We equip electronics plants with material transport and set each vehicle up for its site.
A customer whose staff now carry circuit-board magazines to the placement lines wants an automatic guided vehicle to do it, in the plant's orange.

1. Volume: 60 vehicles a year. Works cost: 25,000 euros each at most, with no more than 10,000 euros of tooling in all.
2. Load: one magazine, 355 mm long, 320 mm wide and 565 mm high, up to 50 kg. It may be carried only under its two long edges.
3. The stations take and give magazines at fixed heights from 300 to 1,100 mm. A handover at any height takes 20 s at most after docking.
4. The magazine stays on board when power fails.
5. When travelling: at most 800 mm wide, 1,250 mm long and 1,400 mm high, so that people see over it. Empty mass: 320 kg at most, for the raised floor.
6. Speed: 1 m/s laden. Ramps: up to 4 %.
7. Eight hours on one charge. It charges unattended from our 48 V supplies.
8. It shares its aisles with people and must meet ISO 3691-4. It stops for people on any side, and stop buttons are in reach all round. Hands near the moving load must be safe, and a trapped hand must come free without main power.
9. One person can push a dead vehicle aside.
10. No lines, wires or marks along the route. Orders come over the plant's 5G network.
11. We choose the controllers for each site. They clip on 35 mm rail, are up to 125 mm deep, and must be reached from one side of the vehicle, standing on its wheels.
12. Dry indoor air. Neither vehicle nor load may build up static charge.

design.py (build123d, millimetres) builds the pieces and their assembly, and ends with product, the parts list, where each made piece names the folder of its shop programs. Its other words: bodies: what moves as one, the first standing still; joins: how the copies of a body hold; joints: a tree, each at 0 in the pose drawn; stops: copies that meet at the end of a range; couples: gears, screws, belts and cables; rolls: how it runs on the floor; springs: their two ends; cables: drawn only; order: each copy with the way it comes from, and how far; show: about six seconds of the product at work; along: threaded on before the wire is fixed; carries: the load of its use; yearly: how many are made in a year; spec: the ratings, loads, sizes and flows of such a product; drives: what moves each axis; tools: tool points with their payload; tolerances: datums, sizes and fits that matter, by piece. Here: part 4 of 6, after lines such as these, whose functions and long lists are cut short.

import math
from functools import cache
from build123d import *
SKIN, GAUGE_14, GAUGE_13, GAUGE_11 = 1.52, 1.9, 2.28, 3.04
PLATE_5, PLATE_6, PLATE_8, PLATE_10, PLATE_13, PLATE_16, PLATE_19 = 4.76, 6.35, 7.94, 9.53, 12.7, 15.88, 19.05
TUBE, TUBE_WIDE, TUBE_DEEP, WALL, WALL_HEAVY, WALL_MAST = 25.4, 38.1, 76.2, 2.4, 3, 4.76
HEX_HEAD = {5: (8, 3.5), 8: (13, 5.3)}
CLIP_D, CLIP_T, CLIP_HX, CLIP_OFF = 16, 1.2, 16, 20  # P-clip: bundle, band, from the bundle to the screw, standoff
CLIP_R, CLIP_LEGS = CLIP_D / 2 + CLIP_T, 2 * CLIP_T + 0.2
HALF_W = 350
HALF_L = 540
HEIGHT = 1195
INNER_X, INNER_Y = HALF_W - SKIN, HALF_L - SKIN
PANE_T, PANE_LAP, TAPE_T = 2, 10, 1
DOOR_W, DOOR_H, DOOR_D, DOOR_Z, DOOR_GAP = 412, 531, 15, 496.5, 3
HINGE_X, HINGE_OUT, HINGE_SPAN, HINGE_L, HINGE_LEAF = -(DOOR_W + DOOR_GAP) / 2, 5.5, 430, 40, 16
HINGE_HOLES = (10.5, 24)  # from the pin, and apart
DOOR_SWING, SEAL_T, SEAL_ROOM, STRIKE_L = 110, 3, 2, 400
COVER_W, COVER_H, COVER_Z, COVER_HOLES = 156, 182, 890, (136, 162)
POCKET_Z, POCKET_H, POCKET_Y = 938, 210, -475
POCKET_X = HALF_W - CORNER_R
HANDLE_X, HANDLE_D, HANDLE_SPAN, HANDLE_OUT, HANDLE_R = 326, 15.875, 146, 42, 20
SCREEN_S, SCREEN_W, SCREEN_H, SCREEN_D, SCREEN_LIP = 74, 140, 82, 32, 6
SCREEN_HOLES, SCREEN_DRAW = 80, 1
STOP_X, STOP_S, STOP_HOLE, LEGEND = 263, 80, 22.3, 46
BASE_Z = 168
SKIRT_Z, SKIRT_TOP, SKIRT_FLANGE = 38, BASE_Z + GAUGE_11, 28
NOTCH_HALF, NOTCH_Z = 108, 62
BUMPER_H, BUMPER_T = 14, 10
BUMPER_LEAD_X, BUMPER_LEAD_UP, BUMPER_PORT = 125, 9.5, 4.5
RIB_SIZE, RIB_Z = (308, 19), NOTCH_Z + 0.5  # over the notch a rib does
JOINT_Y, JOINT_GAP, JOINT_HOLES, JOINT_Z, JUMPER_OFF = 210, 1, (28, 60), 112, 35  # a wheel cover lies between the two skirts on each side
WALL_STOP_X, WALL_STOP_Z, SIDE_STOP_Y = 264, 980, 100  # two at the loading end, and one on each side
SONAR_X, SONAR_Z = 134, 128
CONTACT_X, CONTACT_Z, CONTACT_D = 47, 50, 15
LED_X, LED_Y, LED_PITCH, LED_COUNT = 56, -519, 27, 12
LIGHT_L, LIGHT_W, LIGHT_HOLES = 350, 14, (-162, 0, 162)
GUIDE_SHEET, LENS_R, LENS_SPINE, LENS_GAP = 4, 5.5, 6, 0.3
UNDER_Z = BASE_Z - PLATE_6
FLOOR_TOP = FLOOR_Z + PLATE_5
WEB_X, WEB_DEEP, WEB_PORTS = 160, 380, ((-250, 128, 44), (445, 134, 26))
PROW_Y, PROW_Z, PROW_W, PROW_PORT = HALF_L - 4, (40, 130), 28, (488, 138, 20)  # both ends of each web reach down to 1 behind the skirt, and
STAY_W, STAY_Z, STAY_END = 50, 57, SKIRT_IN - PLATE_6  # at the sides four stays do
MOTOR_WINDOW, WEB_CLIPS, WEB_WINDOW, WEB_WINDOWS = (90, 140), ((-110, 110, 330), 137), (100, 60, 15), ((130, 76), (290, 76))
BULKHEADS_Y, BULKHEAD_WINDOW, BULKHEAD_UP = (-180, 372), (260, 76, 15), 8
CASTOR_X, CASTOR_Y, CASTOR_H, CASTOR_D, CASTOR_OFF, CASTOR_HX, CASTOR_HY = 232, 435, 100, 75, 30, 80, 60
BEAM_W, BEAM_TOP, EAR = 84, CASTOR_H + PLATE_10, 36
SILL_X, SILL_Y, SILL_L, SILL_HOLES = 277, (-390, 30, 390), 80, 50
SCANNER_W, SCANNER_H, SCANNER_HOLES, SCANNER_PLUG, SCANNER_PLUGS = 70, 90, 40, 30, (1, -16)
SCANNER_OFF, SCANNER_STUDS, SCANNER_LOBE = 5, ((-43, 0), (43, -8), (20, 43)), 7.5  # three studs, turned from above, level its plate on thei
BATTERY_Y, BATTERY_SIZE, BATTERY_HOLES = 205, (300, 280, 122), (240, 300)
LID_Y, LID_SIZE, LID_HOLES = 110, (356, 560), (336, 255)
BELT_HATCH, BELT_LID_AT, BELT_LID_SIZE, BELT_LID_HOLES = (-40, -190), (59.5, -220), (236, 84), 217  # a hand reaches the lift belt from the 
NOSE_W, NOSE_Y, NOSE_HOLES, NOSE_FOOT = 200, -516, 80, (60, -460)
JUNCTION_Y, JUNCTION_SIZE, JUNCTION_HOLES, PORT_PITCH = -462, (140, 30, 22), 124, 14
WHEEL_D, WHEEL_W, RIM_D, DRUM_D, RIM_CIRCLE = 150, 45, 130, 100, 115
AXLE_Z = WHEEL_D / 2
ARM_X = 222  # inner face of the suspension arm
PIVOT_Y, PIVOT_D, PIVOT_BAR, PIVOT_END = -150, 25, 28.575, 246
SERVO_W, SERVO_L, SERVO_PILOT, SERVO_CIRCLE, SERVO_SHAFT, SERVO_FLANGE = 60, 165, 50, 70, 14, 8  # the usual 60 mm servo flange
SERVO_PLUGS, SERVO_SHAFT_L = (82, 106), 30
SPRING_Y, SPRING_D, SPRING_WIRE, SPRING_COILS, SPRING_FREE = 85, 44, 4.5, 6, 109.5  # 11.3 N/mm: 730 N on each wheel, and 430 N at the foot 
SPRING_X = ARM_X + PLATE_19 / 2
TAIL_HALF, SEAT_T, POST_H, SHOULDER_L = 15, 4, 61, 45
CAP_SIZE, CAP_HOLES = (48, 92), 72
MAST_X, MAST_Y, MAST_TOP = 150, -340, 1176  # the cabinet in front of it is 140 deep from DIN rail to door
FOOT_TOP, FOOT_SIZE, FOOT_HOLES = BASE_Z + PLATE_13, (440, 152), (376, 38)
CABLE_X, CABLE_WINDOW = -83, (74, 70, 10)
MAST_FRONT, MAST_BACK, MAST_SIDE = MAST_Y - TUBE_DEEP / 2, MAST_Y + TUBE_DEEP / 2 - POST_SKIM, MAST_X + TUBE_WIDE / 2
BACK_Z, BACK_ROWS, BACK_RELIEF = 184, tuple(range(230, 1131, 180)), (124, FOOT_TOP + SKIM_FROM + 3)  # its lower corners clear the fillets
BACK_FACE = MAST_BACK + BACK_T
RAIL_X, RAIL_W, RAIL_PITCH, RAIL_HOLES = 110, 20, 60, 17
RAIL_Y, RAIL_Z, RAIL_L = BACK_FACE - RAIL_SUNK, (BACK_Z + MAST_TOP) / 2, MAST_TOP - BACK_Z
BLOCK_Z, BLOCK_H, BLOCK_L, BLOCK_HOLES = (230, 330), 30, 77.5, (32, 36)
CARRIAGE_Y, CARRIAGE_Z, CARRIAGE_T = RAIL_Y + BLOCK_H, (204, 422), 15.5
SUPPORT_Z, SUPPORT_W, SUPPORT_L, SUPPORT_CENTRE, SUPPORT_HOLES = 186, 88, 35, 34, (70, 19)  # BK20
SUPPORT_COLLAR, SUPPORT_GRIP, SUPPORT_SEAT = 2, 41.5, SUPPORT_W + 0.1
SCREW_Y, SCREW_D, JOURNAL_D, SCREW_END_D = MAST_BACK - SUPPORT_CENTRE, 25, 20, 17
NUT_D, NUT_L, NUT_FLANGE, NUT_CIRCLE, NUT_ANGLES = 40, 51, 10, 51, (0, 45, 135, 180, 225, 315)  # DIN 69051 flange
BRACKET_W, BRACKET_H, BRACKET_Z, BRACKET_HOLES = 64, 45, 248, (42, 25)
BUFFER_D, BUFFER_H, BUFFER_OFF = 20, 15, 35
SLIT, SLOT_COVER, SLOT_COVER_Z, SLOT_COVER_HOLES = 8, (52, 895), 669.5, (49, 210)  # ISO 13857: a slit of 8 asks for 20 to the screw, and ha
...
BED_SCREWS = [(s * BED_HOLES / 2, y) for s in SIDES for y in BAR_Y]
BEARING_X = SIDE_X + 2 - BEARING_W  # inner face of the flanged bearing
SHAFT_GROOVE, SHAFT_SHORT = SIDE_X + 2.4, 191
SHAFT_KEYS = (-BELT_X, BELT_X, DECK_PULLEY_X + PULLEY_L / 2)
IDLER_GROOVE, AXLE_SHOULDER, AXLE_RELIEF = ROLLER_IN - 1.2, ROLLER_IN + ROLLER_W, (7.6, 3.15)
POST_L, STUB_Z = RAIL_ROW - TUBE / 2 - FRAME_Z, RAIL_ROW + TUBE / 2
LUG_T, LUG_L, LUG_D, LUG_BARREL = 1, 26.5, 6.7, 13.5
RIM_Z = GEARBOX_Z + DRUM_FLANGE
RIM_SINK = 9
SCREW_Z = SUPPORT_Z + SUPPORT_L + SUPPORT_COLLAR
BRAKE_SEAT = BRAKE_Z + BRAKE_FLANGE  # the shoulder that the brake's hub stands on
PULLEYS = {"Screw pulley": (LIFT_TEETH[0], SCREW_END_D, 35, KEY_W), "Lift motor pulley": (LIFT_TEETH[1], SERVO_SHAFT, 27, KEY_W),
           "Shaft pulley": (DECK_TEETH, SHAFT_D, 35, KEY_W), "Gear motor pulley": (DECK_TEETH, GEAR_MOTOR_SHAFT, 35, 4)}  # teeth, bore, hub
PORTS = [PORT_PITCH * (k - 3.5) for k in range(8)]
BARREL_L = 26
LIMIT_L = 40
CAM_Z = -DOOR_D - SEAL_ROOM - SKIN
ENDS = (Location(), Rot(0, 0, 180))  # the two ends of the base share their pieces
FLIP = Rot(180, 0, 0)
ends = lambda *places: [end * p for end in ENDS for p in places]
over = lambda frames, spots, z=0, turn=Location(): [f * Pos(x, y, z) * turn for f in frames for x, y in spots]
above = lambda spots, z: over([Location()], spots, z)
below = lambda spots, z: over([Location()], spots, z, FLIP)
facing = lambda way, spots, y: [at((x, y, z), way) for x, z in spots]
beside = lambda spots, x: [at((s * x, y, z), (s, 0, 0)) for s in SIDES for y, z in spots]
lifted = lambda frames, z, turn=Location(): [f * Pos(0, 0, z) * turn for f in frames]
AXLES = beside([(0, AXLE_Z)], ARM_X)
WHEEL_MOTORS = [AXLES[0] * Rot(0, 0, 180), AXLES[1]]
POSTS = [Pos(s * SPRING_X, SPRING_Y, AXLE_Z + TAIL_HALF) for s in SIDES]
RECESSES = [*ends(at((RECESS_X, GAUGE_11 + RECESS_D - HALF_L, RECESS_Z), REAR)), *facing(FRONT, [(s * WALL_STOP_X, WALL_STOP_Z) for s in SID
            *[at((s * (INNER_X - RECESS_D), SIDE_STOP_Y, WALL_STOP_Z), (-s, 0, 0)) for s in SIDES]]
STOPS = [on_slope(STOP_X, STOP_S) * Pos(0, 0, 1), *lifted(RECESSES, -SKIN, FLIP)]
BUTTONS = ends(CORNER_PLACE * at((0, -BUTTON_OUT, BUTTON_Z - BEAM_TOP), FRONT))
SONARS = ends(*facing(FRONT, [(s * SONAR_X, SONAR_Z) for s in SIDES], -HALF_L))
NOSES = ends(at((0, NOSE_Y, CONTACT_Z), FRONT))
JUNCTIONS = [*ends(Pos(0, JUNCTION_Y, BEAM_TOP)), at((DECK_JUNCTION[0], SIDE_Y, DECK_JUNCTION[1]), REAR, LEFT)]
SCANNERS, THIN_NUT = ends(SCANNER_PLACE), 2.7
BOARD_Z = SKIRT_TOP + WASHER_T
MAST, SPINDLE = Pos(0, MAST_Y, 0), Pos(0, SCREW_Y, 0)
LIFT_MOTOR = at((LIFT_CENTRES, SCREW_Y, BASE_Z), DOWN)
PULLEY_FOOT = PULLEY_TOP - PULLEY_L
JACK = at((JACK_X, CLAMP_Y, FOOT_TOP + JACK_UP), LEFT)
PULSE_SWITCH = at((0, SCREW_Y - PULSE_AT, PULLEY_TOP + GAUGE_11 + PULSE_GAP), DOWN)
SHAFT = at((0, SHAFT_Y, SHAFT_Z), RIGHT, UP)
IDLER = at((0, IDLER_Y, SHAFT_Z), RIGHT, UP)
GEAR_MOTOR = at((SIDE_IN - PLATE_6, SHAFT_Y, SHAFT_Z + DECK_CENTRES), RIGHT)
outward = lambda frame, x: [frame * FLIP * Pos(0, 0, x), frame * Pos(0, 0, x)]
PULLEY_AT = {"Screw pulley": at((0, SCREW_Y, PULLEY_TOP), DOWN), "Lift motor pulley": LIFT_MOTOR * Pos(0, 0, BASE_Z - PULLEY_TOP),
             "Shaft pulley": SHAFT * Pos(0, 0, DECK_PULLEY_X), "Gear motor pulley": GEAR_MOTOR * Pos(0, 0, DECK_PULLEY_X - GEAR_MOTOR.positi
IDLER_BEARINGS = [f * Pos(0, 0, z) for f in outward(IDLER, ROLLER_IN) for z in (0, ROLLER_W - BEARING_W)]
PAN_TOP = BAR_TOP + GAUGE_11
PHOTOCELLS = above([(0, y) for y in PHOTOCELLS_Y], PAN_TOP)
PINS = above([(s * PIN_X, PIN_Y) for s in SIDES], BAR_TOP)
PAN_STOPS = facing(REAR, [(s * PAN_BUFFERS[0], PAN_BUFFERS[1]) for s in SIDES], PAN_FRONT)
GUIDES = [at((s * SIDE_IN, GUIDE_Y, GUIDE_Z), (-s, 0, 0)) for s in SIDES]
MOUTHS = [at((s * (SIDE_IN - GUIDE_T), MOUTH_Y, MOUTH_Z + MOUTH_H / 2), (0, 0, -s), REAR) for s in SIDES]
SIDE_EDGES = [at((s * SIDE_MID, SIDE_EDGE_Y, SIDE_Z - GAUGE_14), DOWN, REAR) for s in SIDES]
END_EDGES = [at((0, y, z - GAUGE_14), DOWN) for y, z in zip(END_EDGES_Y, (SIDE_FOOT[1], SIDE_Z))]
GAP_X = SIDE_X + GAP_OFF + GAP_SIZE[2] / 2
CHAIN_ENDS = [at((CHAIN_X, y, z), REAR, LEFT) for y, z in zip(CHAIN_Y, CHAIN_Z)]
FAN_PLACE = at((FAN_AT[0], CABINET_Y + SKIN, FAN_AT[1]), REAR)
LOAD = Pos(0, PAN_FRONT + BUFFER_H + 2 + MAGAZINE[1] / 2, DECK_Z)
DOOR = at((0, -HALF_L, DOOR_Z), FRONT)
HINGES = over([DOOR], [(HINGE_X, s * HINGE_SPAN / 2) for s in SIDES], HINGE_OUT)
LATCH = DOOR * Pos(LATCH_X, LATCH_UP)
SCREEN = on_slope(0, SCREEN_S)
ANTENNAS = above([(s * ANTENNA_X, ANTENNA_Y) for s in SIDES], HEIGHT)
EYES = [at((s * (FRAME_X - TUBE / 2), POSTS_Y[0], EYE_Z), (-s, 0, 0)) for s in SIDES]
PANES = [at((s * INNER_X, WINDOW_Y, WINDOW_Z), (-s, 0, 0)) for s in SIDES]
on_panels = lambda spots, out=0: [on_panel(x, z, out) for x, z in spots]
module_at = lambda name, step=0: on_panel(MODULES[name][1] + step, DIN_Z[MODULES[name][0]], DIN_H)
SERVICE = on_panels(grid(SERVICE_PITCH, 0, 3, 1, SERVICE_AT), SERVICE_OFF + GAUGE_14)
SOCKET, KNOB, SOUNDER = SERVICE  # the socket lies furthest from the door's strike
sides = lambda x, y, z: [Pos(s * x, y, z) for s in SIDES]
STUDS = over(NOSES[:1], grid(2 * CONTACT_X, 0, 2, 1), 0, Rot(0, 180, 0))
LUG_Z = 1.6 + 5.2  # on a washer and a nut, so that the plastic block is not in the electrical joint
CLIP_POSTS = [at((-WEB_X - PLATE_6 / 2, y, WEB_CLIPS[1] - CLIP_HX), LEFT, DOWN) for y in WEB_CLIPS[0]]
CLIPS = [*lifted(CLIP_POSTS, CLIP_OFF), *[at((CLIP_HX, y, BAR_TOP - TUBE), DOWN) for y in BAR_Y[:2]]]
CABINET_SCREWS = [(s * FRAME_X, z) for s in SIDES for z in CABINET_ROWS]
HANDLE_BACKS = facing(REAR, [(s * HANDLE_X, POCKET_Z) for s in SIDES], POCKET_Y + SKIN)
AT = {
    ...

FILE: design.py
    "Pivot circlip": over(AXLES, [(PIVOT_Y, 0)], PIVOT_GROOVE + 0.05 - ARM_X),
    "Hub gearbox housing": AXLES, "Hub gearbox input": WHEEL_MOTORS, "Hub gearbox output": AXLES,
    "Gearbox screw": over(AXLES, GEARBOX_SCREWS, 0, FLIP),
    "Wheel motor": WHEEL_MOTORS, "Wheel motor rotor": WHEEL_MOTORS,
    "Wheel motor screw": over(AXLES, SERVO_SCREWS, -SERVO_FLANGE, FLIP),
    "Wheel rim": lifted(AXLES, RIM_Z), "Tyre": lifted(AXLES, RIM_Z),
    "Rim screw": over(AXLES, RIM_SCREWS, RIM_Z + WHEEL_W - RIM_SINK),
    "Spring post": POSTS, "Wheel spring": lifted(POSTS, SEAT_T),
    "Spring cap": sides(SPRING_X, SPRING_Y, BASE_Z),
    "Spring cap screw": over(sides(SPRING_X, SPRING_Y, BASE_Z), grid(0, CAP_HOLES, 1, 2), PLATE_6),
    "Droop screw": lifted(POSTS, POST_H + SHOULDER_L),
    # Base
    "Battery": [Pos(0, BATTERY_Y, FLOOR_TOP)],
    "Battery screw": above(grid(*BATTERY_HOLES, middle=(0, BATTERY_Y)), FLOOR_TOP + 4),
    "Battery lid": [Pos(0, LID_Y, BASE_Z)], "Lid screw": above(LID_SCREWS + BELT_LID_SCREWS, BASE_Z + GAUGE_14),
    "Belt lid": above([BELT_LID_AT], BASE_Z),
    "Nose bracket": ENDS, "Nose screw": ends(*below(NOSE_SCREWS, CASTOR_H - GAUGE_11)),
    "Contact block": NOSES[:1], "Docking camera": NOSES[1:],
    "Block screw": over(NOSES, grid(2 * NOSE_HOLES, 0, 2, 1), NOSE_BLOCK[2] - NOSE_SINK),
    "Charging contact": over(NOSES[:1], grid(2 * CONTACT_X, 0, 2, 1), NOSE_BLOCK[2]),
    "Contact washer": STUDS, "Contact nut": lifted(STUDS, 1.6) + lifted(STUDS, LUG_Z + LUG_T), "Cable lug": lifted(STUDS, LUG_Z),
    "Nose clinch nut": over(NOSES, grid(2 * NOSE_HOLES, 0, 2, 1), -GAUGE_11, FLIP),
    "Front web grommet": beside([WEB_PORTS[0][:2]], WEB_X + PLATE_6 / 2), "Rear web grommet": beside([WEB_PORTS[1][:2]], WEB_X + PLATE_6 / 2)[:1],
    "Light grommet": ends(Pos(*LIGHT_PORT, BASE_Z)), "Deck grommet": beside([(SHAFT_Y, SHAFT_Z + DECK_CENTRES)], SIDE_X)[:1],
    "Prow grommet": beside([(s * PROW_PORT[0], PROW_PORT[1]) for s in SIDES], WEB_X + PLATE_6 / 2),
    "Bulkhead edging": [at((0, BULKHEADS_Y[0], (FLOOR_TOP + UNDER_Z) / 2 + BULKHEAD_UP), FRONT)], "Foot edging": [Pos(CABLE_X, MAST_Y, BASE_Z + PLATE_13 / 2)],
    "Clip standoff": CLIP_POSTS, "Cable clip": over(CLIPS, [(-CLIP_HX, 0)]), "Clip screw": lifted(CLIPS, CLIP_LEGS),
    "Junction box": JUNCTIONS, "Junction screw": over(JUNCTIONS, grid(JUNCTION_HOLES, 0, 2, 1), JUNCTION_SIZE[2]),
    "Button bracket": ends(CORNER_PLACE), "Button bracket screw": over(ends(CORNER_PLACE), CORNER_HOLES, GAUGE_14),
    "Push button": BUTTONS, "Push button nut": lifted(BUTTONS, -GAUGE_14, FLIP),
    "Skirt": ENDS, "Skirt screw": ends(*above(SKIRT_SCREWS, SKIRT_TOP)), "Button recess": RECESSES,
    "Skirt corner": ends(*[Pos(0, 0, SKIRT_Z - PLATE_6 / 2) * turn for turn in (Rot(0, 180, 0), Location())]), "Skirt rib": ends(Pos(0, GAUGE_11 - HALF_L, RIB_Z)),
    "Wheel cover": ENDS, "Joint screw": beside(JOINT_SCREWS, HALF_W),
    "Ultrasonic sensor": SONARS, "Sensor nut": lifted(SONARS, -GAUGE_11, FLIP),
    "Corner bumper": ends(Pos(0, 0, SKIRT_Z + BUMPER_H / 2) * Rot(0, 180, 0), Pos(0, 0, SKIRT_Z + BUMPER_H / 2)),
    "Middle bumper": ends(Pos(0, -HALF_L, NOTCH_Z + BUMPER_H / 2)), "Side bumper": ends(Pos(HALF_W, 0, SKIRT_Z + BUMPER_H / 2) * Rot(0, 0, 90)),
    "Safety scanner": SCANNERS, "Scanner plate": SCANNERS, "Scanner screw": over(SCANNERS, SCANNER_SCREWS, -GAUGE_11, FLIP),
    "Levelling stud": over(SCANNERS, SCANNER_STUDS, 8), "Levelling nut": over(SCANNERS, SCANNER_STUDS, -GAUGE_11, FLIP), "Scanner nut": over(SCANNERS, SCANNER_STUDS),
    "Light washer": ends(*above(LIGHT_SCREWS, SKIRT_TOP)), "Light board": ends(Pos(LED_X, LED_Y, BOARD_Z)),
    "Light guide": ends(Pos(LED_X, LED_Y - LIGHT_W / 2 - LENS_GAP, SKIRT_TOP)), "Light screw": ends(*above(LIGHT_SCREWS, BOARD_Z + BOARD_T)),
    "Emergency stop body": STOPS, "Emergency stop head": STOPS, "Emergency stop contacts": STOPS,
    "Emergency stop nut": [STOPS[0] * Pos(0, 0, -1 - SKIN) * FLIP, *lifted(STOPS[1:], -SKIN, FLIP)],
    # Mast
    "Mast foot": lifted([MAST], BASE_Z), "Mast post": sides(MAST_X, MAST_Y, FOOT_TOP), "Mast bolt": over([MAST], MAST_BOLTS, FOOT_TOP), "Mast dowel": over([MAST], MAST_DOWELS, UNDER_Z),
    "Lift motor plate": [Pos(LIFT_CENTRES, SCREW_Y, BASE_Z - PLATE_6)],
    "Jack block": above(MOTOR_PLATE_SCREWS[:1], FOOT_TOP), "Jack block screw": above(MOTOR_PLATE_SCREWS[:1], FOOT_TOP + PLATE_16),
    "Motor plate washer": above(MOTOR_PLATE_SCREWS[1:], FOOT_TOP), "Motor plate screw": above(MOTOR_PLATE_SCREWS[1:], FOOT_TOP + 1.6),
    "Jack lug": [at((JACK_X, CLAMP_Y, FOOT_TOP), RIGHT)], "Jack nut": lifted([JACK], PLATE_10), "Jack screw": lifted([JACK], JACK_X + JACK_L + JACK_BLOCK[0] / 2 - CLAMPS_X[0]),
    "Lift motor": [LIFT_MOTOR], "Lift motor rotor": [LIFT_MOTOR], "Lift motor screw": over([LIFT_MOTOR], SERVO_SCREWS, -SERVO_FLANGE, FLIP),
    "Fixed bearing housing": lifted([SPINDLE], SUPPORT_Z), "Fixed bearing rings": lifted([SPINDLE], SUPPORT_Z),
    "Fixed bearing screw": facing(FRONT, SUPPORT_SCREWS, MAST_BACK - SUPPORT_GRIP), "Lock nut": lifted([SPINDLE], SUPPORT_Z - SUPPORT_COLLAR, FLIP),
    "Ball screw": lifted([SPINDLE], SCREW_Z), "Ball nut": lifted([SPINDLE], BRACKET_Z), "Nut bracket": lifted([SPINDLE], BRACKET_Z),
    "Ball nut screw": over([SPINDLE], circle(NUT_CIRCLE, NUT_ANGLES), BRACKET_Z - NUT_FLANGE, FLIP),
    "Lift buffer": [at((0, SCREW_Y + BUFFER_OFF, BRACKET_Z), DOWN), at((0, SCREW_Y + BUFFER_OFF, BRACKET_Z + BRACKET_H))],
    "Pulse wheel": lifted([SPINDLE], PULLEY_TOP), "Pulse switch": [PULSE_SWITCH], "Pulse switch nut": above([(0, SCREW_Y - PULSE_AT)], FOOT_TOP),
    "Screw end washer": below([(0, SCREW_Y)], PULLEY_FOOT), "Screw end screw": below([(0, SCREW_Y)], PULLEY_FOOT - END_WASHER_T),
    "Motor end sleeve": lifted([LIFT_MOTOR], SERVO_SHAFT_L), "Motor end washer": lifted([LIFT_MOTOR], BASE_Z - PULLEY_FOOT), "Motor end screw": lifted([LIFT_MOTOR], BASE_Z - PULLEY_FOOT + END_WASHER_T),
    **{name: [place] for name, place in PULLEY_AT.items()},
    "Pulley set screw": [PULLEY_AT[name] * at((0, bore / 2 + 6, 4), REAR) for name, (_, bore, _, _) in PULLEYS.items()],
    "Lift belt": lifted([SPINDLE], PULLEY_TOP - PULLEY_MID),
    "Lift backplate": [at((0, BACK_FACE, 0), FRONT)], "Backplate screw": facing(REAR, [(s * MAST_X, z) for s in SIDES for z in BACK_ROWS], BACK_FACE),
    "Head bearing inner": lifted([SPINDLE], SCREW_TOP), "Head bearing outer": lifted([SPINDLE], SCREW_TOP), "Head circlip": lifted([SPINDLE], SCREW_TOP + 12.05),
    "Head block": lifted([SPINDLE], HEAD_Z), "Head screw": facing(REAR, HEAD_SCREWS, BACK_FACE),
    "Screw brake": lifted([SPINDLE], BRAKE_Z), "Brake rotor": lifted([SPINDLE], BRAKE_SEAT), "Brake circlip": lifted([SPINDLE], BRAKE_SEAT + BRAKE_HUB[1] + 0.05),
    "Brake screw": over([SPINDLE], BRAKE_SCREWS, BRAKE_Z + BRAKE_L),
    "Slot cover": [at((0, BACK_FACE, SLOT_COVER_Z), REAR, (s, 0, 0)) for s in SIDES], "Slot cover screw": facing(REAR, SLOT_COVER_SCREWS, BACK_FACE + SKIN),
    "Profile rail": facing(REAR, [(s * RAIL_X, RAIL_Z) for s in SIDES], RAIL_Y), "Rail screw": facing(REAR, RAIL_SCREWS, RAIL_Y + 9),
    "Rail block": facing(REAR, [(s * RAIL_X, z) for s in SIDES for z in BLOCK_Z], RAIL_Y),
    "Limit switch": facing(REAR, LIMITS, BACK_FACE), "Limit switch nut": facing(FRONT, LIMITS, BACK_FACE - PLATE_13),
    "Target screw": facing(FRONT, [TARGET], BACK_FACE + TARGET_GAP + HEX_HEAD[8][1]), "Target nut": facing(FRONT, [TARGET], CARRIAGE_Y),
    "Carriage plate": [at((0, CARRIAGE_Y, 0), REAR, LEFT)], "Carriage screw": facing(REAR, BLOCK_SCREWS, SIDE_Y - SINK), "Bracket screw": facing(REAR, BRACKET_SCREWS, SIDE_Y),
    # Deck
    "Conveyor side": [at((s * SIDE_MID, 0, 0), RIGHT) for s in SIDES], "Side screw": facing(FRONT, SIDE_SCREWS, CARRIAGE_Y),
    "Cross bar": [Pos(0, y, BAR_TOP - TUBE / 2) for y in BAR_Y], "Cross bar screw": beside(BAR_SCREWS, SIDE_X),
    "Slider bed": sides(BELT_X, 0, BAR_TOP), "Bed screw": over(sides(BELT_X, 0, BAR_TOP), BED_SCREWS, PLATE_13 - BED_SINK),
    "Drive shaft": [SHAFT], "Key": [SHAFT * at((SHAFT_D / 2 - KEY_SUNK, 0, z), RIGHT, UP) for z in SHAFT_KEYS],
    "Drive pulley": outward(SHAFT, ROLLER_IN), "Shaft bearing inner": outward(SHAFT, BEARING_X), "Shaft bearing outer": outward(SHAFT, BEARING_X),
    "Shaft circlip": outward(SHAFT, SHAFT_GROOVE + 0.05),
    "Idler axle": outward(IDLER, 0), "Idler pulley": outward(IDLER, ROLLER_IN), "Idler bearing inner": IDLER_BEARINGS, "Idler bearing outer": IDLER_BEARINGS,
    "Idler circlip": outward(IDLER, IDLER_GROOVE + 0.05), "Idler washer": outward(IDLER, SIDE_X), "Idler nut": outward(IDLER, SIDE_X + 2),
    "Idler jack screw": facing(REAR, [(s * SIDE_MID, SHAFT_Z) for s in SIDES], SIDE_END),
    "Conveyor belt": [at((s * BELT_X, SHAFT_Y, SHAFT_Z), RIGHT) for s in SIDES],
    "Gear motor": [GEAR_MOTOR], "Gear motor shaft": [GEAR_MOTOR], "Gear motor plate": [GEAR_MOTOR], "Gear motor screw": over([GEAR_MOTOR], GEAR_MOTOR_SCREWS, PLATE_6),
    "Gear plate washer": over([GEAR_MOTOR], GEAR_PLATE_SCREWS, PLATE_6 + PLATE_13), "Gear plate screw": over([GEAR_MOTOR], GEAR_PLATE_SCREWS, PLATE_6 + PLATE_13 + 1.6),
    "Deck drive belt": lifted([SHAFT], DECK_PULLEY_X + PULLEY_MID),
    "Guard standoff": beside(GUARD_SCREWS, SIDE_X)[2:], "Guard screw": beside(GUARD_SCREWS, SIDE_X + GUARD_OFF + SKIN)[2:],
    "Belt guard": [at((SIDE_X + GUARD_OFF + SKIN, SHAFT_Y, SHAFT_Z + DECK_CENTRES / 2), RIGHT)],
    "Deck pan": [Pos(0, 0, BAR_TOP)], "Pan screw": above(PAN_SCREWS, PAN_TOP),
    "Load buffer": PAN_STOPS, "Buffer nut": lifted(PAN_STOPS, -GAUGE_11, FLIP),
    "Stop solenoid": PINS, "Stop pin": PINS, "Solenoid screw": above(PIN_SCREWS, PAN_TOP),
    "Load photocell": PHOTOCELLS, "Photocell nut": lifted(PHOTOCELLS, -GAUGE_11, FLIP),
    "Load guide": GUIDES, "Guide screw": over(GUIDES, [(x, 0) for x in GUIDE_HOLES], GUIDE_T),
    "Guide mouth": MOUTHS, "Mouth screw": above([(s * SIDE_MID, MOUTH_Y + y) for s in SIDES for y in MOUTH_HOLES], MOUTH_Z + MOUTH_H),
    "Deck tray": [Location()], "Tray grommet": above([TRAY_PORT], SIDE_Z),
    "Side edge rail": SIDE_EDGES, "End edge rail": END_EDGES, "Side edge": SIDE_EDGES, "Carriage edge": END_EDGES[:1], "Apron edge": END_EDGES[1:],
    "Edge screw": over(SIDE_EDGES, [(x, 0) for x in SIDE_EDGE_HOLES], EDGE_RAIL[1]) + over(END_EDGES, [(x, 0) for x in END_EDGE_HOLES], EDGE_RAIL[1]),
    "Gap emitter": [at((-GAP_X, *GAP_AT), RIGHT)], "Gap receiver": [at((GAP_X, *GAP_AT), RIGHT)], "Gap grommet": beside([GAP_PORT], SIDE_X),
    "Gap spacer": beside(GAP_SCREWS, SIDE_X), "Gap screw": beside(GAP_SCREWS, GAP_X + GAP_SIZE[2] / 2),
    "Chain bracket": [Location()], "Chain bracket screw": beside(GUARD_SCREWS, SIDE_X + GAUGE_11)[:2], "Chain trough": [Pos(CHAIN_X, CHAIN_Y[0], 0)],
    "Energy chain end": CHAIN_ENDS, "Chain screw": over(CHAIN_ENDS, CHAIN_SCREWS, CHAIN_FLOOR),
    "Chain clinch nut": over(CHAIN_ENDS[:1], CHAIN_SCREWS, -2 * SKIN, FLIP) + over(CHAIN_ENDS[1:], CHAIN_SCREWS, -GAUGE_11, FLIP),
    "Magazine": [LOAD], "Magazine wall": [LOAD * end * Pos(10 - MAGAZINE[0] / 2, 0, 0) for end in ENDS],
    # Side frames and cabinet
    "Frame foot": [Pos(0, 0, STRIP_Z + PLATE_8 / 2) * turn for turn in (Rot(0, 180, 0), Location())],
    "Front post": sides(FRAME_X, FRONT_POST_Y, FRAME_Z), "Side post": [Pos(s * FRAME_X, y, FRAME_Z) for s in SIDES for y in POSTS_Y],
    "Side rail": sides(FRAME_X, POST_BACK, RAIL_ROW), "Top post": sides(FRAME_X, POSTS_Y[0], STUB_Z),
    "Frame screw": above([(s * SILL_X, y) for s in SIDES for y in FRAME_SCREWS], FRAME_Z),
    "Side rivet nut": beside(SHELL_SCREWS + WALL_SCREWS, FRAME_X + TUBE / 2), "Back rivet nut": facing(REAR, CABINET_SCREWS, POST_BACK),
    "Height sensor": EYES, "Height sensor screw": over(EYES, grid(0, 18, 1, 2), 14),
    "Cabinet back": [Location()], "Grommet": facing(REAR, GROMMETS, CABINET_Y + SKIN), "Top clinch nut": below(TOP_SCREWS, HEIGHT - 2 * SKIN),
    "Chain grommet": facing(REAR, [CHAIN_PORT], CABINET_Y + SKIN), "Crank plug": lifted([SPINDLE], HOOD_Z + SKIN),
    "Hand crank": [Pos(CRANK_STOW[0], CABINET_Y + SKIN + TOOL_OFF, CRANK_STOW[1])], "Prop pin": [Pos(PROP_STOW[0], CABINET_Y + SKIN + TOOL_OFF, PROP_STOW[1])],
    "Crank clip": [at((x, CABINET_Y + SKIN, z), REAR, way) for (x, z), way in zip(TOOL_PEGS, (RIGHT, UP))], "Prop clip": facing(REAR, TOOL_PEGS[2:], CABINET_Y + SKIN),
    "Cabinet tab screw": beside([(CABINET_TAB_Y, z) for z in TAB_ROWS], MAST_SIDE + SKIN),
    "Cabinet back screw": facing(REAR, CABINET_SCREWS, CABINET_Y + SKIN),

    "Cabinet shelf": [Location()], "Shelf clinch nut": facing(REAR, LOW_SCREWS, GAUGE_13 - INNER_Y), "Shelf screw": facing(FRONT, [(s * MAST_X, SHELF_ROW) for s in SIDES], MAST_FRONT - GAUGE_13),
    "Panel standoff": facing(FRONT, PANEL_SCREWS, MAST_FRONT), "Electrical panel": [on_panel(0, 0)], "Panel screw": on_panels(PANEL_SCREWS),
    "Panel clinch nut": lifted(on_panels(PANEL_NUTS), -GAUGE_13, FLIP), "Board clinch nut": lifted(on_panels(BOARD_SCREWS), -GAUGE_13, FLIP),
    "Servo drive": on_panels([(x, DRIVES_Z) for x in DRIVES_X]), "Drive screw": on_panels(DRIVE_SCREWS, 3),
    "Navigation computer": on_panels([COMPUTER_AT]), "Computer screw": on_panels(COMPUTER_SCREWS, 3),
    "Fan frame": [FAN_PLACE], "Fan rotor": [FAN_PLACE], "Fan guard": lifted([FAN_PLACE], FAN_T), "Fan screw": facing(REAR, FAN_SCREWS, CABINET_Y + SKIN + FAN_T + 3),
    "Fan clinch nut": facing(FRONT, FAN_SCREWS, CABINET_Y), "Panel edging": on_panels([PANEL_PORT], -GAUGE_13 / 2),
    "Service standoff": on_panels(SERVICE_SCREWS), "Service plate": on_panels([SERVICE_AT], SERVICE_OFF), "Service screw": on_panels(SERVICE_SCREWS, SERVICE_OFF + GAUGE_14),
    "Brake release switch": [KNOB], "Brake release knob": [KNOB], "Sounder": [SOUNDER], "Service socket": [SOCKET], "Service nut": lifted(SERVICE, -GAUGE_14, FLIP),
    "DIN rail": on_panels([(0, z) for z in DIN_Z]), "DIN rail screw": on_panels(DIN_SCREWS, 1),
    **{name: [module_at(name)] for name in MODULES}, "Contactor": [module_at("Contactor", k * CONTACTOR_PITCH) for k in (0, 1)],
    "Board standoff": on_panels(BOARD_SCREWS), "Output board": on_panels([BOARD_AT], BOARD_OFF), "Board screw": on_panels(BOARD_SCREWS, BOARD_OFF + BOARD_T),
    # Body
    "Front shell": [Location()], "Screen panel": [Location()],
    "Handle pocket": [Pos(s * POCKET_X, POCKET_Y, POCKET_Z) * Rot(0, 90 - 90 * s, 0) for s in SIDES],
    "Handle": [at((s * HANDLE_X, POCKET_Y, POCKET_Z), FRONT, UP) for s in SIDES],
    "Handle backing": HANDLE_BACKS, "Handle screw": over(HANDLE_BACKS, grid(0, HANDLE_SPAN, 1, 2), PLATE_5),
    "Door strike": [Pos(0, -HALF_L, DOOR_Z)], "Door": [DOOR], "Hinge fixed leaf": HINGES, "Hinge door leaf": HINGES,
    "Hinge backing": [DOOR * Pos(HINGE_X + s * HINGE_HOLES[0], 0, -SKIN - PLATE_10) * Rot(0, 0, 90 + 90 * s) for s in SIDES],
    "Hinge screw": over([DOOR], LEAF_SCREWS[-1] + LEAF_SCREWS[1], -SKIN - PLATE_10, FLIP), "Door seal": [DOOR * Pos(DOOR_W / 2 - 3, 0, -DOOR_D - SEAL_ROOM)],
    "Latch body": [LATCH], "Latch handle": [LATCH], "Latch cam": [LATCH],
    "Latch screw": over([DOOR], LATCH_SCREWS, -SKIN, FLIP), "Cam screw": lifted([LATCH], CAM_Z - 3, FLIP),
    "Service cover": facing(FRONT, [(0, COVER_Z)], -HALF_L), "Cover clinch nut": facing(REAR, COVER_SCREWS, -INNER_Y), "Cover screw": facing(FRONT, COVER_SCREWS, -HALF_L - SKIN),
    "Touch screen": [SCREEN], "Screen glass": [SCREEN], "Screen clamp": [SCREEN], "Screen screw": over([SCREEN], grid(SCREEN_HOLES, 0, 2, 1), -SCREEN_D - SCREEN_DRAW - SKIN, FLIP),
    "Legend plate": [on_slope(STOP_X, STOP_S)], "Antenna": ANTENNAS, "Antenna nut": lifted(ANTENNAS, -SKIN, FLIP),
    "Shell screw": beside(SHELL_SCREWS, HALF_W), "Short shell screw": facing(FRONT, LOW_SCREWS, -HALF_L) + above(TOP_SCREWS, HEIGHT),
    "Left wall": [Location()], "Right wall": [Location()], "Left wall cap": [Location()], "Right wall cap": [Location()],
    "Glazing tape": PANES, "Window pane": lifted(PANES, TAPE_T), "Wall screw": beside(WALL_SCREWS, HALF_W),
}


# ---------------------------------------------------------------- Cables

def cable(d, finish, *way):
    """Straight runs from corner to corner, rounded to four diameters. A name says which body carries the corners after it."""
    body, corners = "frame", []
    for item in way:
        if isinstance(item, str):
            body = item
        else:
            corners.append((body, Vector(item)))
    runs = [b - a for (_, a), (_, b) in zip(corners, corners[1:])]
    cuts = [0, *(4 * d * math.tan(math.radians(a.get_angle(b)) / 2) for a, b in zip(runs, runs[1:])), 0]
    through = []
    for (b0, p0), (b1, p1), run, c0, c1 in zip(corners, corners[1:], runs, cuts, cuts[1:]):
        ahead, fit = run.normalized(), min(1, (run.length - 1) / (c0 + c1 + 1e-9))
        through += [[b, [round(v, 1) for v in p], [round(v, 3) for v in ahead]] for b, p in ((b0, p0 + ahead * c0 * fit), (b1, p1 - ahead * c1 * fit))]
    return {"d": d, "finish": finish if " " in finish else f"{finish} rubber", "through": through}


def spot(place, x, y, z):
    return (place * Pos(x, y, z)).position


def terminal(name, x, up, out=12):
    """A terminal on the upper (1) or lower (-1) face of a module."""
    return spot(module_at(name), x, up * MODULES[name][3] / 2, out)


def drive_plug(k, side, up, x=0, out=19):
    return spot(on_panel(DRIVES_X[k], DRIVES_Z), 26 * side + x, up * (DRIVE_SIZE[1] / 2 + 6), out)


def level(point, z):
    return Vector(point.X, point.Y, z)


def loop(a, b, z):
    """From one terminal along the height z to another."""
    return a, level(a, z), level(b, z), b


def offset_run(a, b, lead):
    """Straight out of one terminal, and across into another above or below it."""
    lead = math.copysign(lead, b.Z - a.Z)
    return a, level(a, a.Z + lead), level(b, b.Z - lead), b


def round_end(a, za, x, zb, b):
    """From one row of the panel to another, past the ends of the rails."""
    return a, level(a, za), (x, a.Y, za), (x, b.Y, zb), level(b, zb), b


def riser(column, row, top=None):
    """Forward under the top plate and up through the mast foot, to over the shelf's lip or to the height top."""
    x, y = CABLE_X + 14 * (column - 2), MAST_Y + 18 * row - 16
    return (x, MAST_Y + 125, 118 + 9 * row), (x, y, 118 + 9 * row), (x, y, top or 242 + 12 * row)


def into(point, way):
    """Goes on at the height reached, then straight into a terminal."""
    return *way, level(point, Vector(way[-1]).Z), point


def past_drives(way, y, z, end):
    """Up in front of the drives, then along under the lower rail."""
    x0, _, z0 = way[-1]
    return into(end, (*way, (x0, y, z0), (x0, y, z)))


def through_panel(column, row, end):
    """Up behind the panel, forward through its window, and down into a terminal of the upper rail."""
    way = riser(column, row, PANEL_PORT[1] + 13 * (row - 1))
    x, _, z = way[-1]
    return into(end, (*way, *[(x, end.Y, z)] * (abs(end.X - x) > 20)))


def from_side(s, x, y, z, end):
    """Forward through the grommet beside a side frame, up in the cabinet's corner, and across to a terminal."""
    return into(end, ((x, -200, GROMMETS[1][1] + z[0]), (x, y, GROMMETS[1][1] + z[0]), (x, y, z[1]), (s * 215, end.Y, z[1])))


PLUG_Z, PACK_Y, PORT_Z_BASE = AXLE_Z + SERVO_W / 2 + 7, BATTERY_Y - BATTERY_SIZE[1] / 2 - 14, BEAM_TOP + JUNCTION_SIZE[2] / 2
PORT_Y, TRUNK_X = JUNCTION_Y - JUNCTION_SIZE[1] / 2 - 6, JUNCTION_SIZE[0] / 2 + 6
EDGE_Z, UNDER_DECK, DECK_PORT_Y = SKIRT_Z + BUMPER_LEAD_UP, BAR_TOP - TUBE - CLIP_R, SIDE_Y + JUNCTION_SIZE[2] / 2
BUNDLE_X, BUNDLE_Z = -WEB_X - PLATE_6 / 2 - CLIP_OFF - CLIP_R, WEB_CLIPS[1]
CHAIN_RUNS, CHAIN_TURN = [y + CHAIN_H / 2 for y in CHAIN_Y], CHAIN_Z[1] - CHAIN_END[0]
DECK_PORT_Z, EDGE_OUT, EDGE_LEAD_Z = SHAFT_Z + DECK_CENTRES, SIDE_MID + EDGE_W / 2, [place.position.Z - 18 for place in END_EDGES]
BOARD = on_panel(*BOARD_AT, BOARD_OFF + BOARD_T)
board_plug = lambda name: spot(BOARD, BOARD_PLUGS[name][0], BOARD_SIZE[1] / 2, 3.5)
computer_plug = lambda x, out: spot(on_panel(*COMPUTER_AT), x, -COMPUTER_SIZE[1] / 2, out)
service_plug = lambda device, up, deep=28: spot(device, 0, 9.5 * up, -deep)
motor_plug = lambda s, k: (("left arm", "right arm")[s > 0], (s * (ARM_X - SERVO_PLUGS[k]), -14, PLUG_Z), (s * (ARM_X - SERVO_PLUGS[k]), -60, PLUG_Z + 6 - 10 * k), "frame")
scanner_lead = lambda end, k: [spot(SCANNERS[end], SCANNER_PLUGS[k], SCANNER_W / 2 + y, SCANNER_PLUG) for y in (7.5, 30)]
port = lambda k, y: ((PORTS[k], y, PORT_Z_BASE), (PORTS[k], PORT_Y, PORT_Z_BASE))
WEB_IN, WEB_BACK = (WEB_PORTS[0][0], WEB_PORTS[0][1]), (WEB_PORTS[1][0], WEB_PORTS[1][1])
LIGHT_Z = BOARD_Z + BOARD_T + 0.5
BOND_DEPTHS, BOND_BOW = (4 + PLATE_10, 40), 90  # behind the door's face: screw head and first bend; the middle of the bow
through_prow = lambda s, x: ((s * (WEB_X + 18), -PROW_PORT[0], PROW_PORT[1]), (s * x, -PROW_PORT[0], PROW_PORT[1]))
BUTTON_LEAD = (spot(BUTTONS[0], 0, 0, -BARREL_L), spot(BUTTONS[0], 0, 0, -BARREL_L - 18), *through_prow(-1, 122))
JUMPER = [(HALF_W, JUMPER_OFF, EDGE_Z), (STAY_END - 15, JUMPER_OFF, EDGE_Z), (STAY_END - 15, JUMPER_OFF, STAY_Z + TUBE)]
END_LEADS = [
    *[((s * SONAR_X, BARREL_L - HALF_L, SONAR_Z), (s * SONAR_X, -499, SONAR_Z), *port(k, -499)) for s, k in ((-1, 0), (1, 7))],
    *[((s * BUMPER_LEAD_X, -HALF_L, EDGE_Z), (s * BUMPER_LEAD_X, -512, EDGE_Z), (s * 112, -512, 108), *port(k, -519)) for s, k in ((-1, 2), (1, 5))],
    ((0, -HALF_L, NOTCH_Z + BUMPER_LEAD_UP), (0, -526, NOTCH_Z + BUMPER_LEAD_UP), *port(4, -526)),
    [(x, s * y - JOINT_Y, z) for s in SIDES for x, y, z in JUMPER[::-s]],
    (spot(STOPS[1], -19, 0, -39), spot(STOPS[1], -32, 0, -39), *through_prow(1, 122), *port(6, -509)),
    ((LIGHT_PORT[0], LED_Y + LIGHT_W / 2, LIGHT_Z), (*LIGHT_PORT, LIGHT_Z), (*LIGHT_PORT, 148), (-60, -528, 148), *port(3, -528))]


def along_web(x, z, y, column):
    """Forward through the clips on the left web, and in through its front grommet at y."""
    return (BUNDLE_X + x, 370, BUNDLE_Z + z), (BUNDLE_X + x, WEB_IN[0] + y, BUNDLE_Z + z), (riser(column, 0)[0][0], WEB_IN[0] + y, BUNDLE_Z + z)


def in_chain(x):
    """From the deck's end of the energy chain to the cabinet's; its bend rolls up at half the deck's speed, and is drawn fast to the deck"""
    x, (fixed, moving), low = CHAIN_X + x, CHAIN_RUNS, CHAIN_TURN - CHAIN_R
    return [["deck", [x, moving, CHAIN_TURN], list(DOWN)], ["deck", [x, moving - CHAIN_R, low], list(FRONT)], ["deck", [x, fixed, CHAIN_TURN], list(UP)], ["frame", [x, fixed, CHAIN_Z[0] - CHAIN_END[0]], list(UP)]]


def deck_cable(d, colour, x, start, y, z, end, *last):
    """Out through the deck's grommet, along the energy chain, in through the cabinet's back, and down to a terminal."""
    (fixed, moving), run, top = CHAIN_RUNS, CHAIN_X + x, CHAIN_PORT[1] + 4
    near = cable(d, colour, "deck", *start, (run, moving, Vector(start[-1]).Z), (run, moving, CHAIN_TURN + 1))
    far = cable(d, colour, *into(end, ((run, fixed, CHAIN_Z[0]), (run, fixed, top), (run, y, top), (run, y, z), *last)))
    return {**near, "through": near["through"][:-1] + in_chain(x) + far["through"][1:]}


def edge_link(s, end):
    """From a side edge round the deck's corner to the front (0) or rear (1) edge."""
    y, z = END_EDGES_Y[end], EDGE_LEAD_Z[end]
    start = (y - 50 * SIDES[end], EDGE_LEAD_Z[1])
    return cable(3, "yellow", "deck", (s * (EDGE_OUT - EDGE_W), *start), (s * BELT_X, *start), (s * BELT_X, y - SIDES[end] * EDGE_W / 2, z))


def deck_lead(k, x, z, *way):
    """Down from a socket of the deck's junction box, and through the clips under the cross bars."""
    socket, z = DECK_JUNCTION[0] + PORTS[k], UNDER_DECK + z
    return cable(3, "black", "deck", (socket, DECK_PORT_Y, DECK_JUNCTION[1] - 21), (socket, DECK_PORT_Y, z), (socket, SHAFT_Y, z), (x, BAR_Y[0] - 20, z), *[p if len(p) == 3 else (*p, z) for p in way])


# 48 V: battery (30 Ah; 60 A, and 120 A for 10 s; 80 A fuse inside), red and black 16 mm2, isolator (100 A, 63 A fuse), a contactor (100 A) in each pole, distribution block,
#   and from there a 20 A fuse and an orange 2 x 4 mm2 cable to each servo drive. All three at their peak, with the converter, take 104 A.
#   The nose's contacts charge the battery at 20 A through its BMS, which keeps them dead until it docks. Neither pole is tied to the frame; a strap leads its static charge to the floor.
#   The service socket feeds the isolator's load side through a 25 A fuse and a diode: it charges a flat battery or, with the isolator open, raises the deck off a dead one.
# Power on and off: the front button goes by a white two-core cable straight to the switch input of the BMS, which feeds it from the cells. A press switches the pack's output on;
#   held for 3 s, the BMS has the controllers shut down over CAN and switches the output off, converter and all. The isolator is for service only.
# 24 V: converter (10 A) behind the isolator and its own fuse, then the fused terminal strip; blue two-core cables feed the controllers, switch, router, computer, output board,
#   brake reserve and the logic of the three servo drives, which so stay on the bus and keep their count through every stop.
# Switched 24 V (3.5 A): from the strip through the conveyor relay's first path to the conveyor driver. Its second path, wired by way of the strip, takes the output board's fused 24 V (J2.1)
#   to the plus of the two load stops (J2.3 and J2.5), which has no other feed.
# Wheel and lift motors: 11 A, 33 A peak; each has its servo drive (15 A, 40 A peak), an orange cable with phases and brake, and a green one for the encoder.
#   The wheel drives pass their encoders on to the safety controller by two green cables, for safe speed and direction and to switch the scanners' fields.
# Screw brake (0.6 A): a yellow cable from an output of the safety controller, which opens it only while the lift is driven. The pulse switch goes to that controller by a black cable;
#   if the screw turns 2 mm more than the motor, the belt has broken, and the brake closes.
# Brake release: the switch inside the door puts the brake reserve's 24 V (3 x 0.4 A) on the release inputs of all three drives, with or without the main battery;
#   its NC contact, by a yellow cable to the safety controller, holds all drives off meanwhile. The screw's brake stays on and holds the deck, which is then wound by hand.
# Conveyor motor: 2.5 A, from the conveyor driver by the orange deck cable, with its Hall encoder.
# Load stops (0.5 A each), lights and fan: switched by the output board; the first two by its grey cable to the strip, and on through the trunk cables. Sounder: grey cable from the motion controller.
# Trunk cables: a yellow one from the junction box at each end (stop button, safety edges, ultrasonic sensors, lights, and reset at the rear), gap beam, load stops
#   and their position sensors), all to the strip. From there a yellow 24-core takes stop buttons, edges, gap beam and reset to the safety controller, and a grey 12-core takes the deck's five signals
#   and the ultrasonic sensors to the motion controller's inputs. Limit switches and height sensor: black cables to the motion controller.
# Safety controller, 35 of 40 inputs: seven stop buttons in five circuits 10, six bumper circuits 12, the deck's four edges in series 2, scanners 4, feedback of contactors and relay 3, reset, brake release, pulse switch and gap beam 4.
#   Each wheel cover's bumper is plugged in series with a corner bumper. While the gap beam is broken, lift and wheels get no torque, and only the belts run.
#   Scanners, the deck's edges, the top stop button and the two at the walls' rear have cables of their own; each side button is wired in series with the rear one on its wall. A scanner or an edge: the drives ramp down, then safe torque off, the brakes close at rest and the conveyor relay drops.
#   The lift's ramp is 0.05 s in every stop. A stop button: the relay drops at once, and after the wheels' ramp, 0.5 s at most, both contactors too. Lift and belts run only while both scanners' fields, all round the vehicle, are clear;
#   at a station the rear field follows the station's outline.
# Ethernet (green): from the switch to the computer, router, both controllers, touch screen, both scanners and the docking camera; screen and camera take their 24 V through it.
# Violet is CAN and safe torque off. Ties and ducts between the clips are left out
CABLES = [
    # 48 V
    *[cable(8, colour, (x, PACK_Y, 127), (x, -120, 127), *past_drives(riser(column, 1), PANEL_Y - y, 478, terminal("Battery isolator", pole, -1, out)))
      for colour, x, column, y, pole, out in (("red", -20, 1, 48, -9, 26), ("black", -6, 2, 58, 9, 40))],
    *[cable(5, colour, *[spot(stud, 0, up, LUG_Z + LUG_D / 2) for up in (LUG_L, 44)], (s * CONTACT_X, -400, CONTACT_Z + 44), (s * 36, -200, 101), (s * 36, -60, 101), (s * 36, 0, 113), (s * 36, PACK_Y, 113))
      for s, stud, colour in zip(SIDES, STUDS, ("red", "black"))],
    *[cable(8, colour, *loop(terminal("Battery isolator", 18 * k - 9, 1, 8 + 11 * k), terminal("Contactor", k * CONTACTOR_PITCH, 1, 8 + 11 * k), 627)) for k, colour in enumerate(("red", "black"))],
    *[cable(8, colour, *loop(terminal("Contactor", k * (CONTACTOR_PITCH - 10), -1, 20 + 10 * k), terminal("Drive fuses", 12 * k - 28, -1, 20 + 10 * k), 484)) for k, colour in enumerate(("red", "black"))],
    *[cable(8, "orange", *loop(terminal("Drive fuses", 14 * k - 2, -1, 9 - 5 * k), drive_plug(k, -1, 1, 0, 16.5 - 4 * k), 481)) for k in (0, 1)],
    cable(8, "orange", *offset_run(terminal("Drive fuses", 22, -1, 20), drive_plug(2, -1, 1, 6, 23), 14)),
    cable(4, "orange", *loop(terminal("Battery isolator", 11, 1, 30), terminal("Converter fuse", 0, 1, 30), 616)),
    cable(4, "orange", *loop(terminal("Converter fuse", 0, -1, 38), terminal("Converter", -10, -1, 41), 474)),
    cable(7, "orange", service_plug(SOCKET, -1), level(service_plug(SOCKET, -1), 264), *into(terminal("Service fuse", 0, -1, 36), ((226, PANEL_Y - 14, 264), (226, PANEL_Y - 70, 486), (-130, PANEL_Y - 70, 486)))),
    cable(7, "orange", *loop(terminal("Service fuse", 0, 1, 37), terminal("Battery isolator", 2, 1, 37), 626)),
    # Motors: power with brake, and encoder
    cable(8, "orange", *motor_plug(-1, 0), (-112, -150, 118), *into(drive_plug(0, -1, -1), (*riser(1, 0), (-97, PANEL_Y - 30, 242)))),
    cable(6, "green", *motor_plug(-1, 1), (-100, -150, 112), *into(drive_plug(0, 1, -1), (*riser(2, 0), (-83, PANEL_Y - 5, 246)))),
    cable(8, "orange", *motor_plug(1, 0), (-60, -155, 112), *into(drive_plug(1, -1, -1), riser(3, 0))),
    cable(6, "green", *motor_plug(1, 1), (80, -105, 104), (-40, -168, 110), *into(drive_plug(1, 1, -1), (*riser(4, 0), (-55, PANEL_Y - 5, 242)))),
    cable(8, "orange", *into(drive_plug(2, -1, -1), (spot(LIFT_MOTOR, -8, 45, -SERVO_PLUGS[0]), spot(LIFT_MOTOR, -8, 72, -SERVO_PLUGS[0])))),
    cable(6, "green", *into(drive_plug(2, 1, -1), [spot(LIFT_MOTOR, -8, 45, -SERVO_PLUGS[1])])),
    *[cable(4, "green", *round_end(drive_plug(k, 1, 1, -9, 26), 467 + 5 * k, -204 - 6 * k, 636 + 5 * k, terminal("Safety controller", 8 * k - 50, -1, 28 + 6 * k))) for k in (0, 1)],
    # CAN and safe torque off
    cable(4, "violet", (10, PACK_Y, 127), (10, -120, 127), *past_drives(riser(3, 1), PANEL_Y - 63, 466, drive_plug(0, 1, 1, -2, 26))),
    *[cable(4, "violet", *loop(drive_plug(k, 1, 1, 9, 26), drive_plug(k + 1, 1, 1, -2, 26), 466)) for k in (0, 1)],
    cable(4, "violet", *round_end(drive_plug(2, 1, 1, 9, 26), 474, 204, 634, terminal("Safety controller", 48, -1, 20))),
    cable(3, "violet", *loop(terminal("Motion controller", 20, -1, 8), terminal("Conveyor driver", -8, 1, 8), 622)),
    cable(4, "violet", *loop(terminal("Safety controller", 48, 1, 8), terminal("Motion controller", -20, 1, 8), 762)),
    # Stop circuit
    *[cable(3, "yellow", *offset_run(terminal("Contactor", k * CONTACTOR_PITCH + 14, 1, 40), terminal("Safety controller", 30 * k - 34, -1, 40), 12)) for k in (0, 1)],
    cable(3, "yellow", *loop(terminal("Conveyor relay", 0, 1, 30), terminal("Safety controller", 38, -1, 30), 622)),
    cable(7, "yellow", *loop(terminal("Terminal strip", -32, -1, 14), terminal("Safety controller", 26, -1, 14), 626)),
    cable(4, "yellow", spot(STOPS[0], -19, 0, -39), spot(STOPS[0], -88, 0, -39), (175, PANEL_Y - 58, 900), *into(terminal("Safety controller", 40, 1, 50), [(175, PANEL_Y - 58, 770)])),
    *[cable(4, "yellow", spot(stop, 19 * s, 0, -39), (s * 312, stop.position.Y - 39, WALL_STOP_Z), (s * 312, stop.position.Y - 39, GROMMETS[1][1] + 3),
            *from_side(s, s * 297, PANEL_Y - 22, (3, 766), terminal("Safety controller", 32 * s, 1, 40))) for s, stop in zip(SIDES, STOPS[3:])],
    *[cable(4, "yellow", spot(stop, 19, 0, -39), (s * 312, SIDE_STOP_Y + 60, WALL_STOP_Z), (s * 312, 440, WALL_STOP_Z), spot(rear, 10 * s, 0, -47)) for s, stop, rear in zip(SIDES, STOPS[5:], STOPS[3:])],
    cable(6, "yellow", (-TRUNK_X, JUNCTION_Y, PORT_Z_BASE), (-111, JUNCTION_Y, PORT_Z_BASE), (*riser(0, 0)[1][:2], PORT_Z_BASE), *through_panel(0, 0, terminal("Terminal strip", -30, 1, 22))[2:]),
    cable(6, "yellow", (-TRUNK_X, -JUNCTION_Y, PORT_Z_BASE), (-95, -JUNCTION_Y, PORT_Z_BASE), (-135, WEB_BACK[0] - 3, WEB_BACK[1] - 3), (BUNDLE_X + 3, WEB_BACK[0] - 3, BUNDLE_Z - 3), *along_web(3, -3, 9, 0)[1:],
          *through_panel(0, 1, terminal("Terminal strip", -18, 1, 22))[1:]),
    cable(5, "black", *scanner_lead(1, 0), *along_web(-3, 3, 3, 3), *through_panel(3, 2, terminal("Safety controller", -39, 1, 30))[1:]),
    cable(5, "black", *scanner_lead(0, 0), (236, WEB_IN[0] - 6, 136), (-55, WEB_IN[0] - 6, 136), *through_panel(4, 2, terminal("Safety controller", -25, 1, 30))[1:]),
    *[cable(3, "black", *[spot(end, *point) for point in way]) for end in ENDS for way in END_LEADS],
    cable(3, "black", *[spot(ENDS[1], *point) for point in (*BUTTON_LEAD, *port(1, -509))]),
    cable(3, "white", *BUTTON_LEAD, (-122, -380, PROW_PORT[1]), (-122, -320, 100), (-100, -130, 100), (22, -60, 127), (22, PACK_Y, 127)),
    cable(4, "yellow", *into(terminal("Safety controller", -46, 1, 4), [spot(SPINDLE, -BRAKE_D / 2, 0, BRAKE_Z + 22), spot(SPINDLE, -76, 0, BRAKE_Z + 22), spot(SPINDLE, -76, 0, 1020)])),
    cable(3, "black", *into(terminal("Safety controller", -15, 1, 12), [spot(PULSE_SWITCH, 0, 0, -LIMIT_L), spot(PULSE_SWITCH, 0, 0, -LIMIT_L - 14), (-45, MAST_Y - 32, 226), (-45, MAST_Y - 32, PANEL_PORT[1] + 16)])),
    # Brake release
    cable(3, "blue", *offset_run(terminal("Terminal strip", -2, -1, 24), terminal("Brake reserve", 6, 1, 24), 12)),
    cable(3, "blue", *offset_run(terminal("Brake reserve", 2, -1, 30), service_plug(KNOB, 1, 18), 20)),
    cable(3, "blue", *loop(service_plug(KNOB, -1, 18), drive_plug(2, -1, -1, 9, 26), 284)),
    *[cable(3, "blue", *loop(drive_plug(k + 1, -1, -1, -9, 26), drive_plug(k, -1, -1, 9, 26), 284)) for k in (0, 1)],
    cable(3, "yellow", *round_end(service_plug(KNOB, -1), 280, 210, 642, terminal("Safety controller", 16, -1, 24))),
    # Deck and lift
    *[{"d": CHAIN_H, "finish": "black plastic", "through": in_chain(s * (CHAIN_W - CHAIN_H) / 2)} for s in SIDES],
    deck_cable(6, "orange", -5.3, (spot(GEAR_MOTOR, 0, -29, 4 - GEAR_MOTOR_L), (-60, SHAFT_Y + 4, DECK_PORT_Z - 29), (-150, SHAFT_Y + 4, DECK_PORT_Z - 4), (-195, SHAFT_Y + 4, DECK_PORT_Z - 4)), PANEL_Y - 54, 646,
               terminal("Conveyor driver", 6, 1, 30), (150, PANEL_Y - 54, 646)),
    deck_cable(6, "black", 1, ((DECK_JUNCTION[0] - TRUNK_X, DECK_PORT_Y, DECK_JUNCTION[1]), (-138, DECK_PORT_Y, DECK_JUNCTION[1]), (-162, SHAFT_Y, DECK_PORT_Z + 5), (-195, SHAFT_Y, DECK_PORT_Z + 5)), PANEL_Y - 54, 778,
               terminal("Terminal strip", -6, 1, 32), (100, PANEL_Y - 54, 778)),
    deck_cable(4, "yellow", 6.3, ((EDGE_W - EDGE_OUT, TRAY_PORT[1], EDGE_LEAD_Z[1]), (*TRAY_PORT, EDGE_LEAD_Z[1]), (*TRAY_PORT, DECK_Z + 20), (-150, SHAFT_Y - 7, DECK_PORT_Z - 20), (-160, SHAFT_Y - 7, DECK_PORT_Z - 3),
                                  (-195, SHAFT_Y - 7, DECK_PORT_Z - 3)), PANEL_Y - 61, 764, terminal("Safety controller", -50, 1, 50), (-130, PANEL_Y - 61, 764)),
    *[edge_link(s, 1) for s in SIDES], edge_link(1, 0),
    *[deck_lead(k, 3.1 * s, 4.6, (3.1 * s, GAP_PORT[0]), (s * PAN_HOLES, *GAP_PORT), (s * (GAP_X + 7), *GAP_PORT), (s * GAP_X, GAP_PORT[0] + 14, GAP_AT[1]), (s * GAP_X, GAP_AT[0] - GAP_SIZE[0] / 2, GAP_AT[1]))
      for s, k in ((-1, 1), (1, 3))],
    *[deck_lead(k, 4 * s, 1.5, (4 * s, PIN_Y), (s * (PIN_X - 30), PIN_Y)) for s, k in ((-1, 2), (1, 7))],
    *[deck_lead(k, x, z, *[(x, y - 60)][:bool(x)], (0, y), (0, y, PAN_TOP - BARREL_L)) for (k, x, z), y in zip(((5, 0, 0), (4, 0, -3.2), (6, 3.1, -2.6)), PHOTOCELLS_Y)],
    cable(5, "grey", *loop(terminal("Terminal strip", -22, 1, 8), terminal("Motion controller", 27, 1, 8), 764)),
    *[cable(3, "black", *into(terminal("Motion controller", 3 + 8 * k, 1, 4), [(x, BACK_FACE - LIMIT_L, z), (x + 8 * k, MAST_Y - 10, z), (x + 8 * k, MAST_Y - 10, 1015)])) for k, (x, z) in enumerate(LIMITS)],
    *[cable(3, "black", spot(eye, 0, 15 * s, 5), (s * 318, POSTS_Y[0], GROMMETS[1][1]), *from_side(s, s * 303, PANEL_Y - 16, (0, 788), terminal("Motion controller", 8 + 18 * s, 1, 14))) for s, eye in zip(SIDES, EYES)],
    # 24 V
    cable(4, "blue", *loop(terminal("Converter", 10, 1, 3), terminal("Terminal strip", -10, -1, 3), 636)),
    cable(3, "blue", *offset_run(terminal("Terminal strip", -24, -1, 26), terminal("Conveyor relay", -4, 1, 44), 12)),
    cable(3, "blue", *offset_run(terminal("Terminal strip", -16, -1, 30), terminal("Conveyor relay", 4, 1, 44), 12)),
    cable(3, "blue", *loop(terminal("Conveyor relay", 0, -1, 20), terminal("Conveyor driver", 0, -1, 20), 492)),
    cable(3, "blue", *round_end(terminal("Terminal strip", 16, -1, 4), 640, 204, 484, drive_plug(2, 1, 1, 0, 12))),
    *[cable(3, "blue", *loop(drive_plug(k, 1, 1, 8, 12), drive_plug(k + 1, 1, 1, -8, 12), 463)) for k in (0, 1)],
    cable(3, "blue", *round_end(terminal("Terminal strip", 24, -1, 10), 636, 210, 462, board_plug("supply"))),
    cable(4, "grey", *round_end(terminal("Terminal strip", 32, -1, 16), 630, 216, 456, board_plug("outputs"))),
    cable(3, "blue", spot(FAN_PLACE, 40, FAN_W / 2, 16), spot(FAN_PLACE, 40, FAN_W / 2 + 40, 16), (297, -345, 221), *into(board_plug("fan"), ((297, PANEL_Y - 10, 221), (260, PANEL_Y - 10, 450)))),
    cable(3, "grey", *round_end(service_plug(SOUNDER, -1, 22), 276, 234, 647, terminal("Motion controller", 34, -1, 24))),
    cable(4, "blue", *loop(terminal("Terminal strip", 6, 1, 8), terminal("Safety controller", 20, 1, 8), 771)),
    cable(3, "blue", *into(computer_plug(20, 12), [terminal("Terminal strip", 16, 1, 4), level(terminal("Terminal strip", 16, 1, 4), 820)])),
    cable(3, "blue", *loop(terminal("Terminal strip", -34, -1, 32), terminal("Motion controller", 20, -1, 32), 644)),
    cable(3, "blue", *loop(terminal("Motion controller", -30, -1, 3), terminal("Ethernet switch", 20, -1, 3), 643)),
    cable(3, "blue", *loop(terminal("Ethernet switch", -20, -1, 3), terminal("Router", 10, -1, 3), 643)),

    cable(3, "grey", spot(BOARD, *BOARD_PLUGS["control"], 7), spot(BOARD, *BOARD_PLUGS["control"], 30), (240, -482, 386), *into(terminal("Motion controller", 8, -1, 18), [(240, -466, 636)])),
    # Data, antennas and earth
    cable(5, "green", *into(terminal("Ethernet switch", -22, 1, 12), [computer_plug(-20, 24), level(computer_plug(-20, 24), 820)])),
    cable(5, "green", *loop(terminal("Ethernet switch", -10, -1, 18), terminal("Router", 0, -1, 18), 638)),
    cable(5, "green", *loop(terminal("Ethernet switch", 0, -1, 16), terminal("Motion controller", -20, -1, 6), 638)),
    cable(5, "green", *loop(terminal("Ethernet switch", 10, -1, 10), terminal("Safety controller", -22, -1, 10), 640)),
    cable(5, "green", spot(SCREEN, -54, -26, -SCREEN_D), spot(SCREEN, -54, -26, -SCREEN_D - 24), (-100, -474, 1000), (-129, -480, 860), terminal("Ethernet switch", -14, 1, 32)),
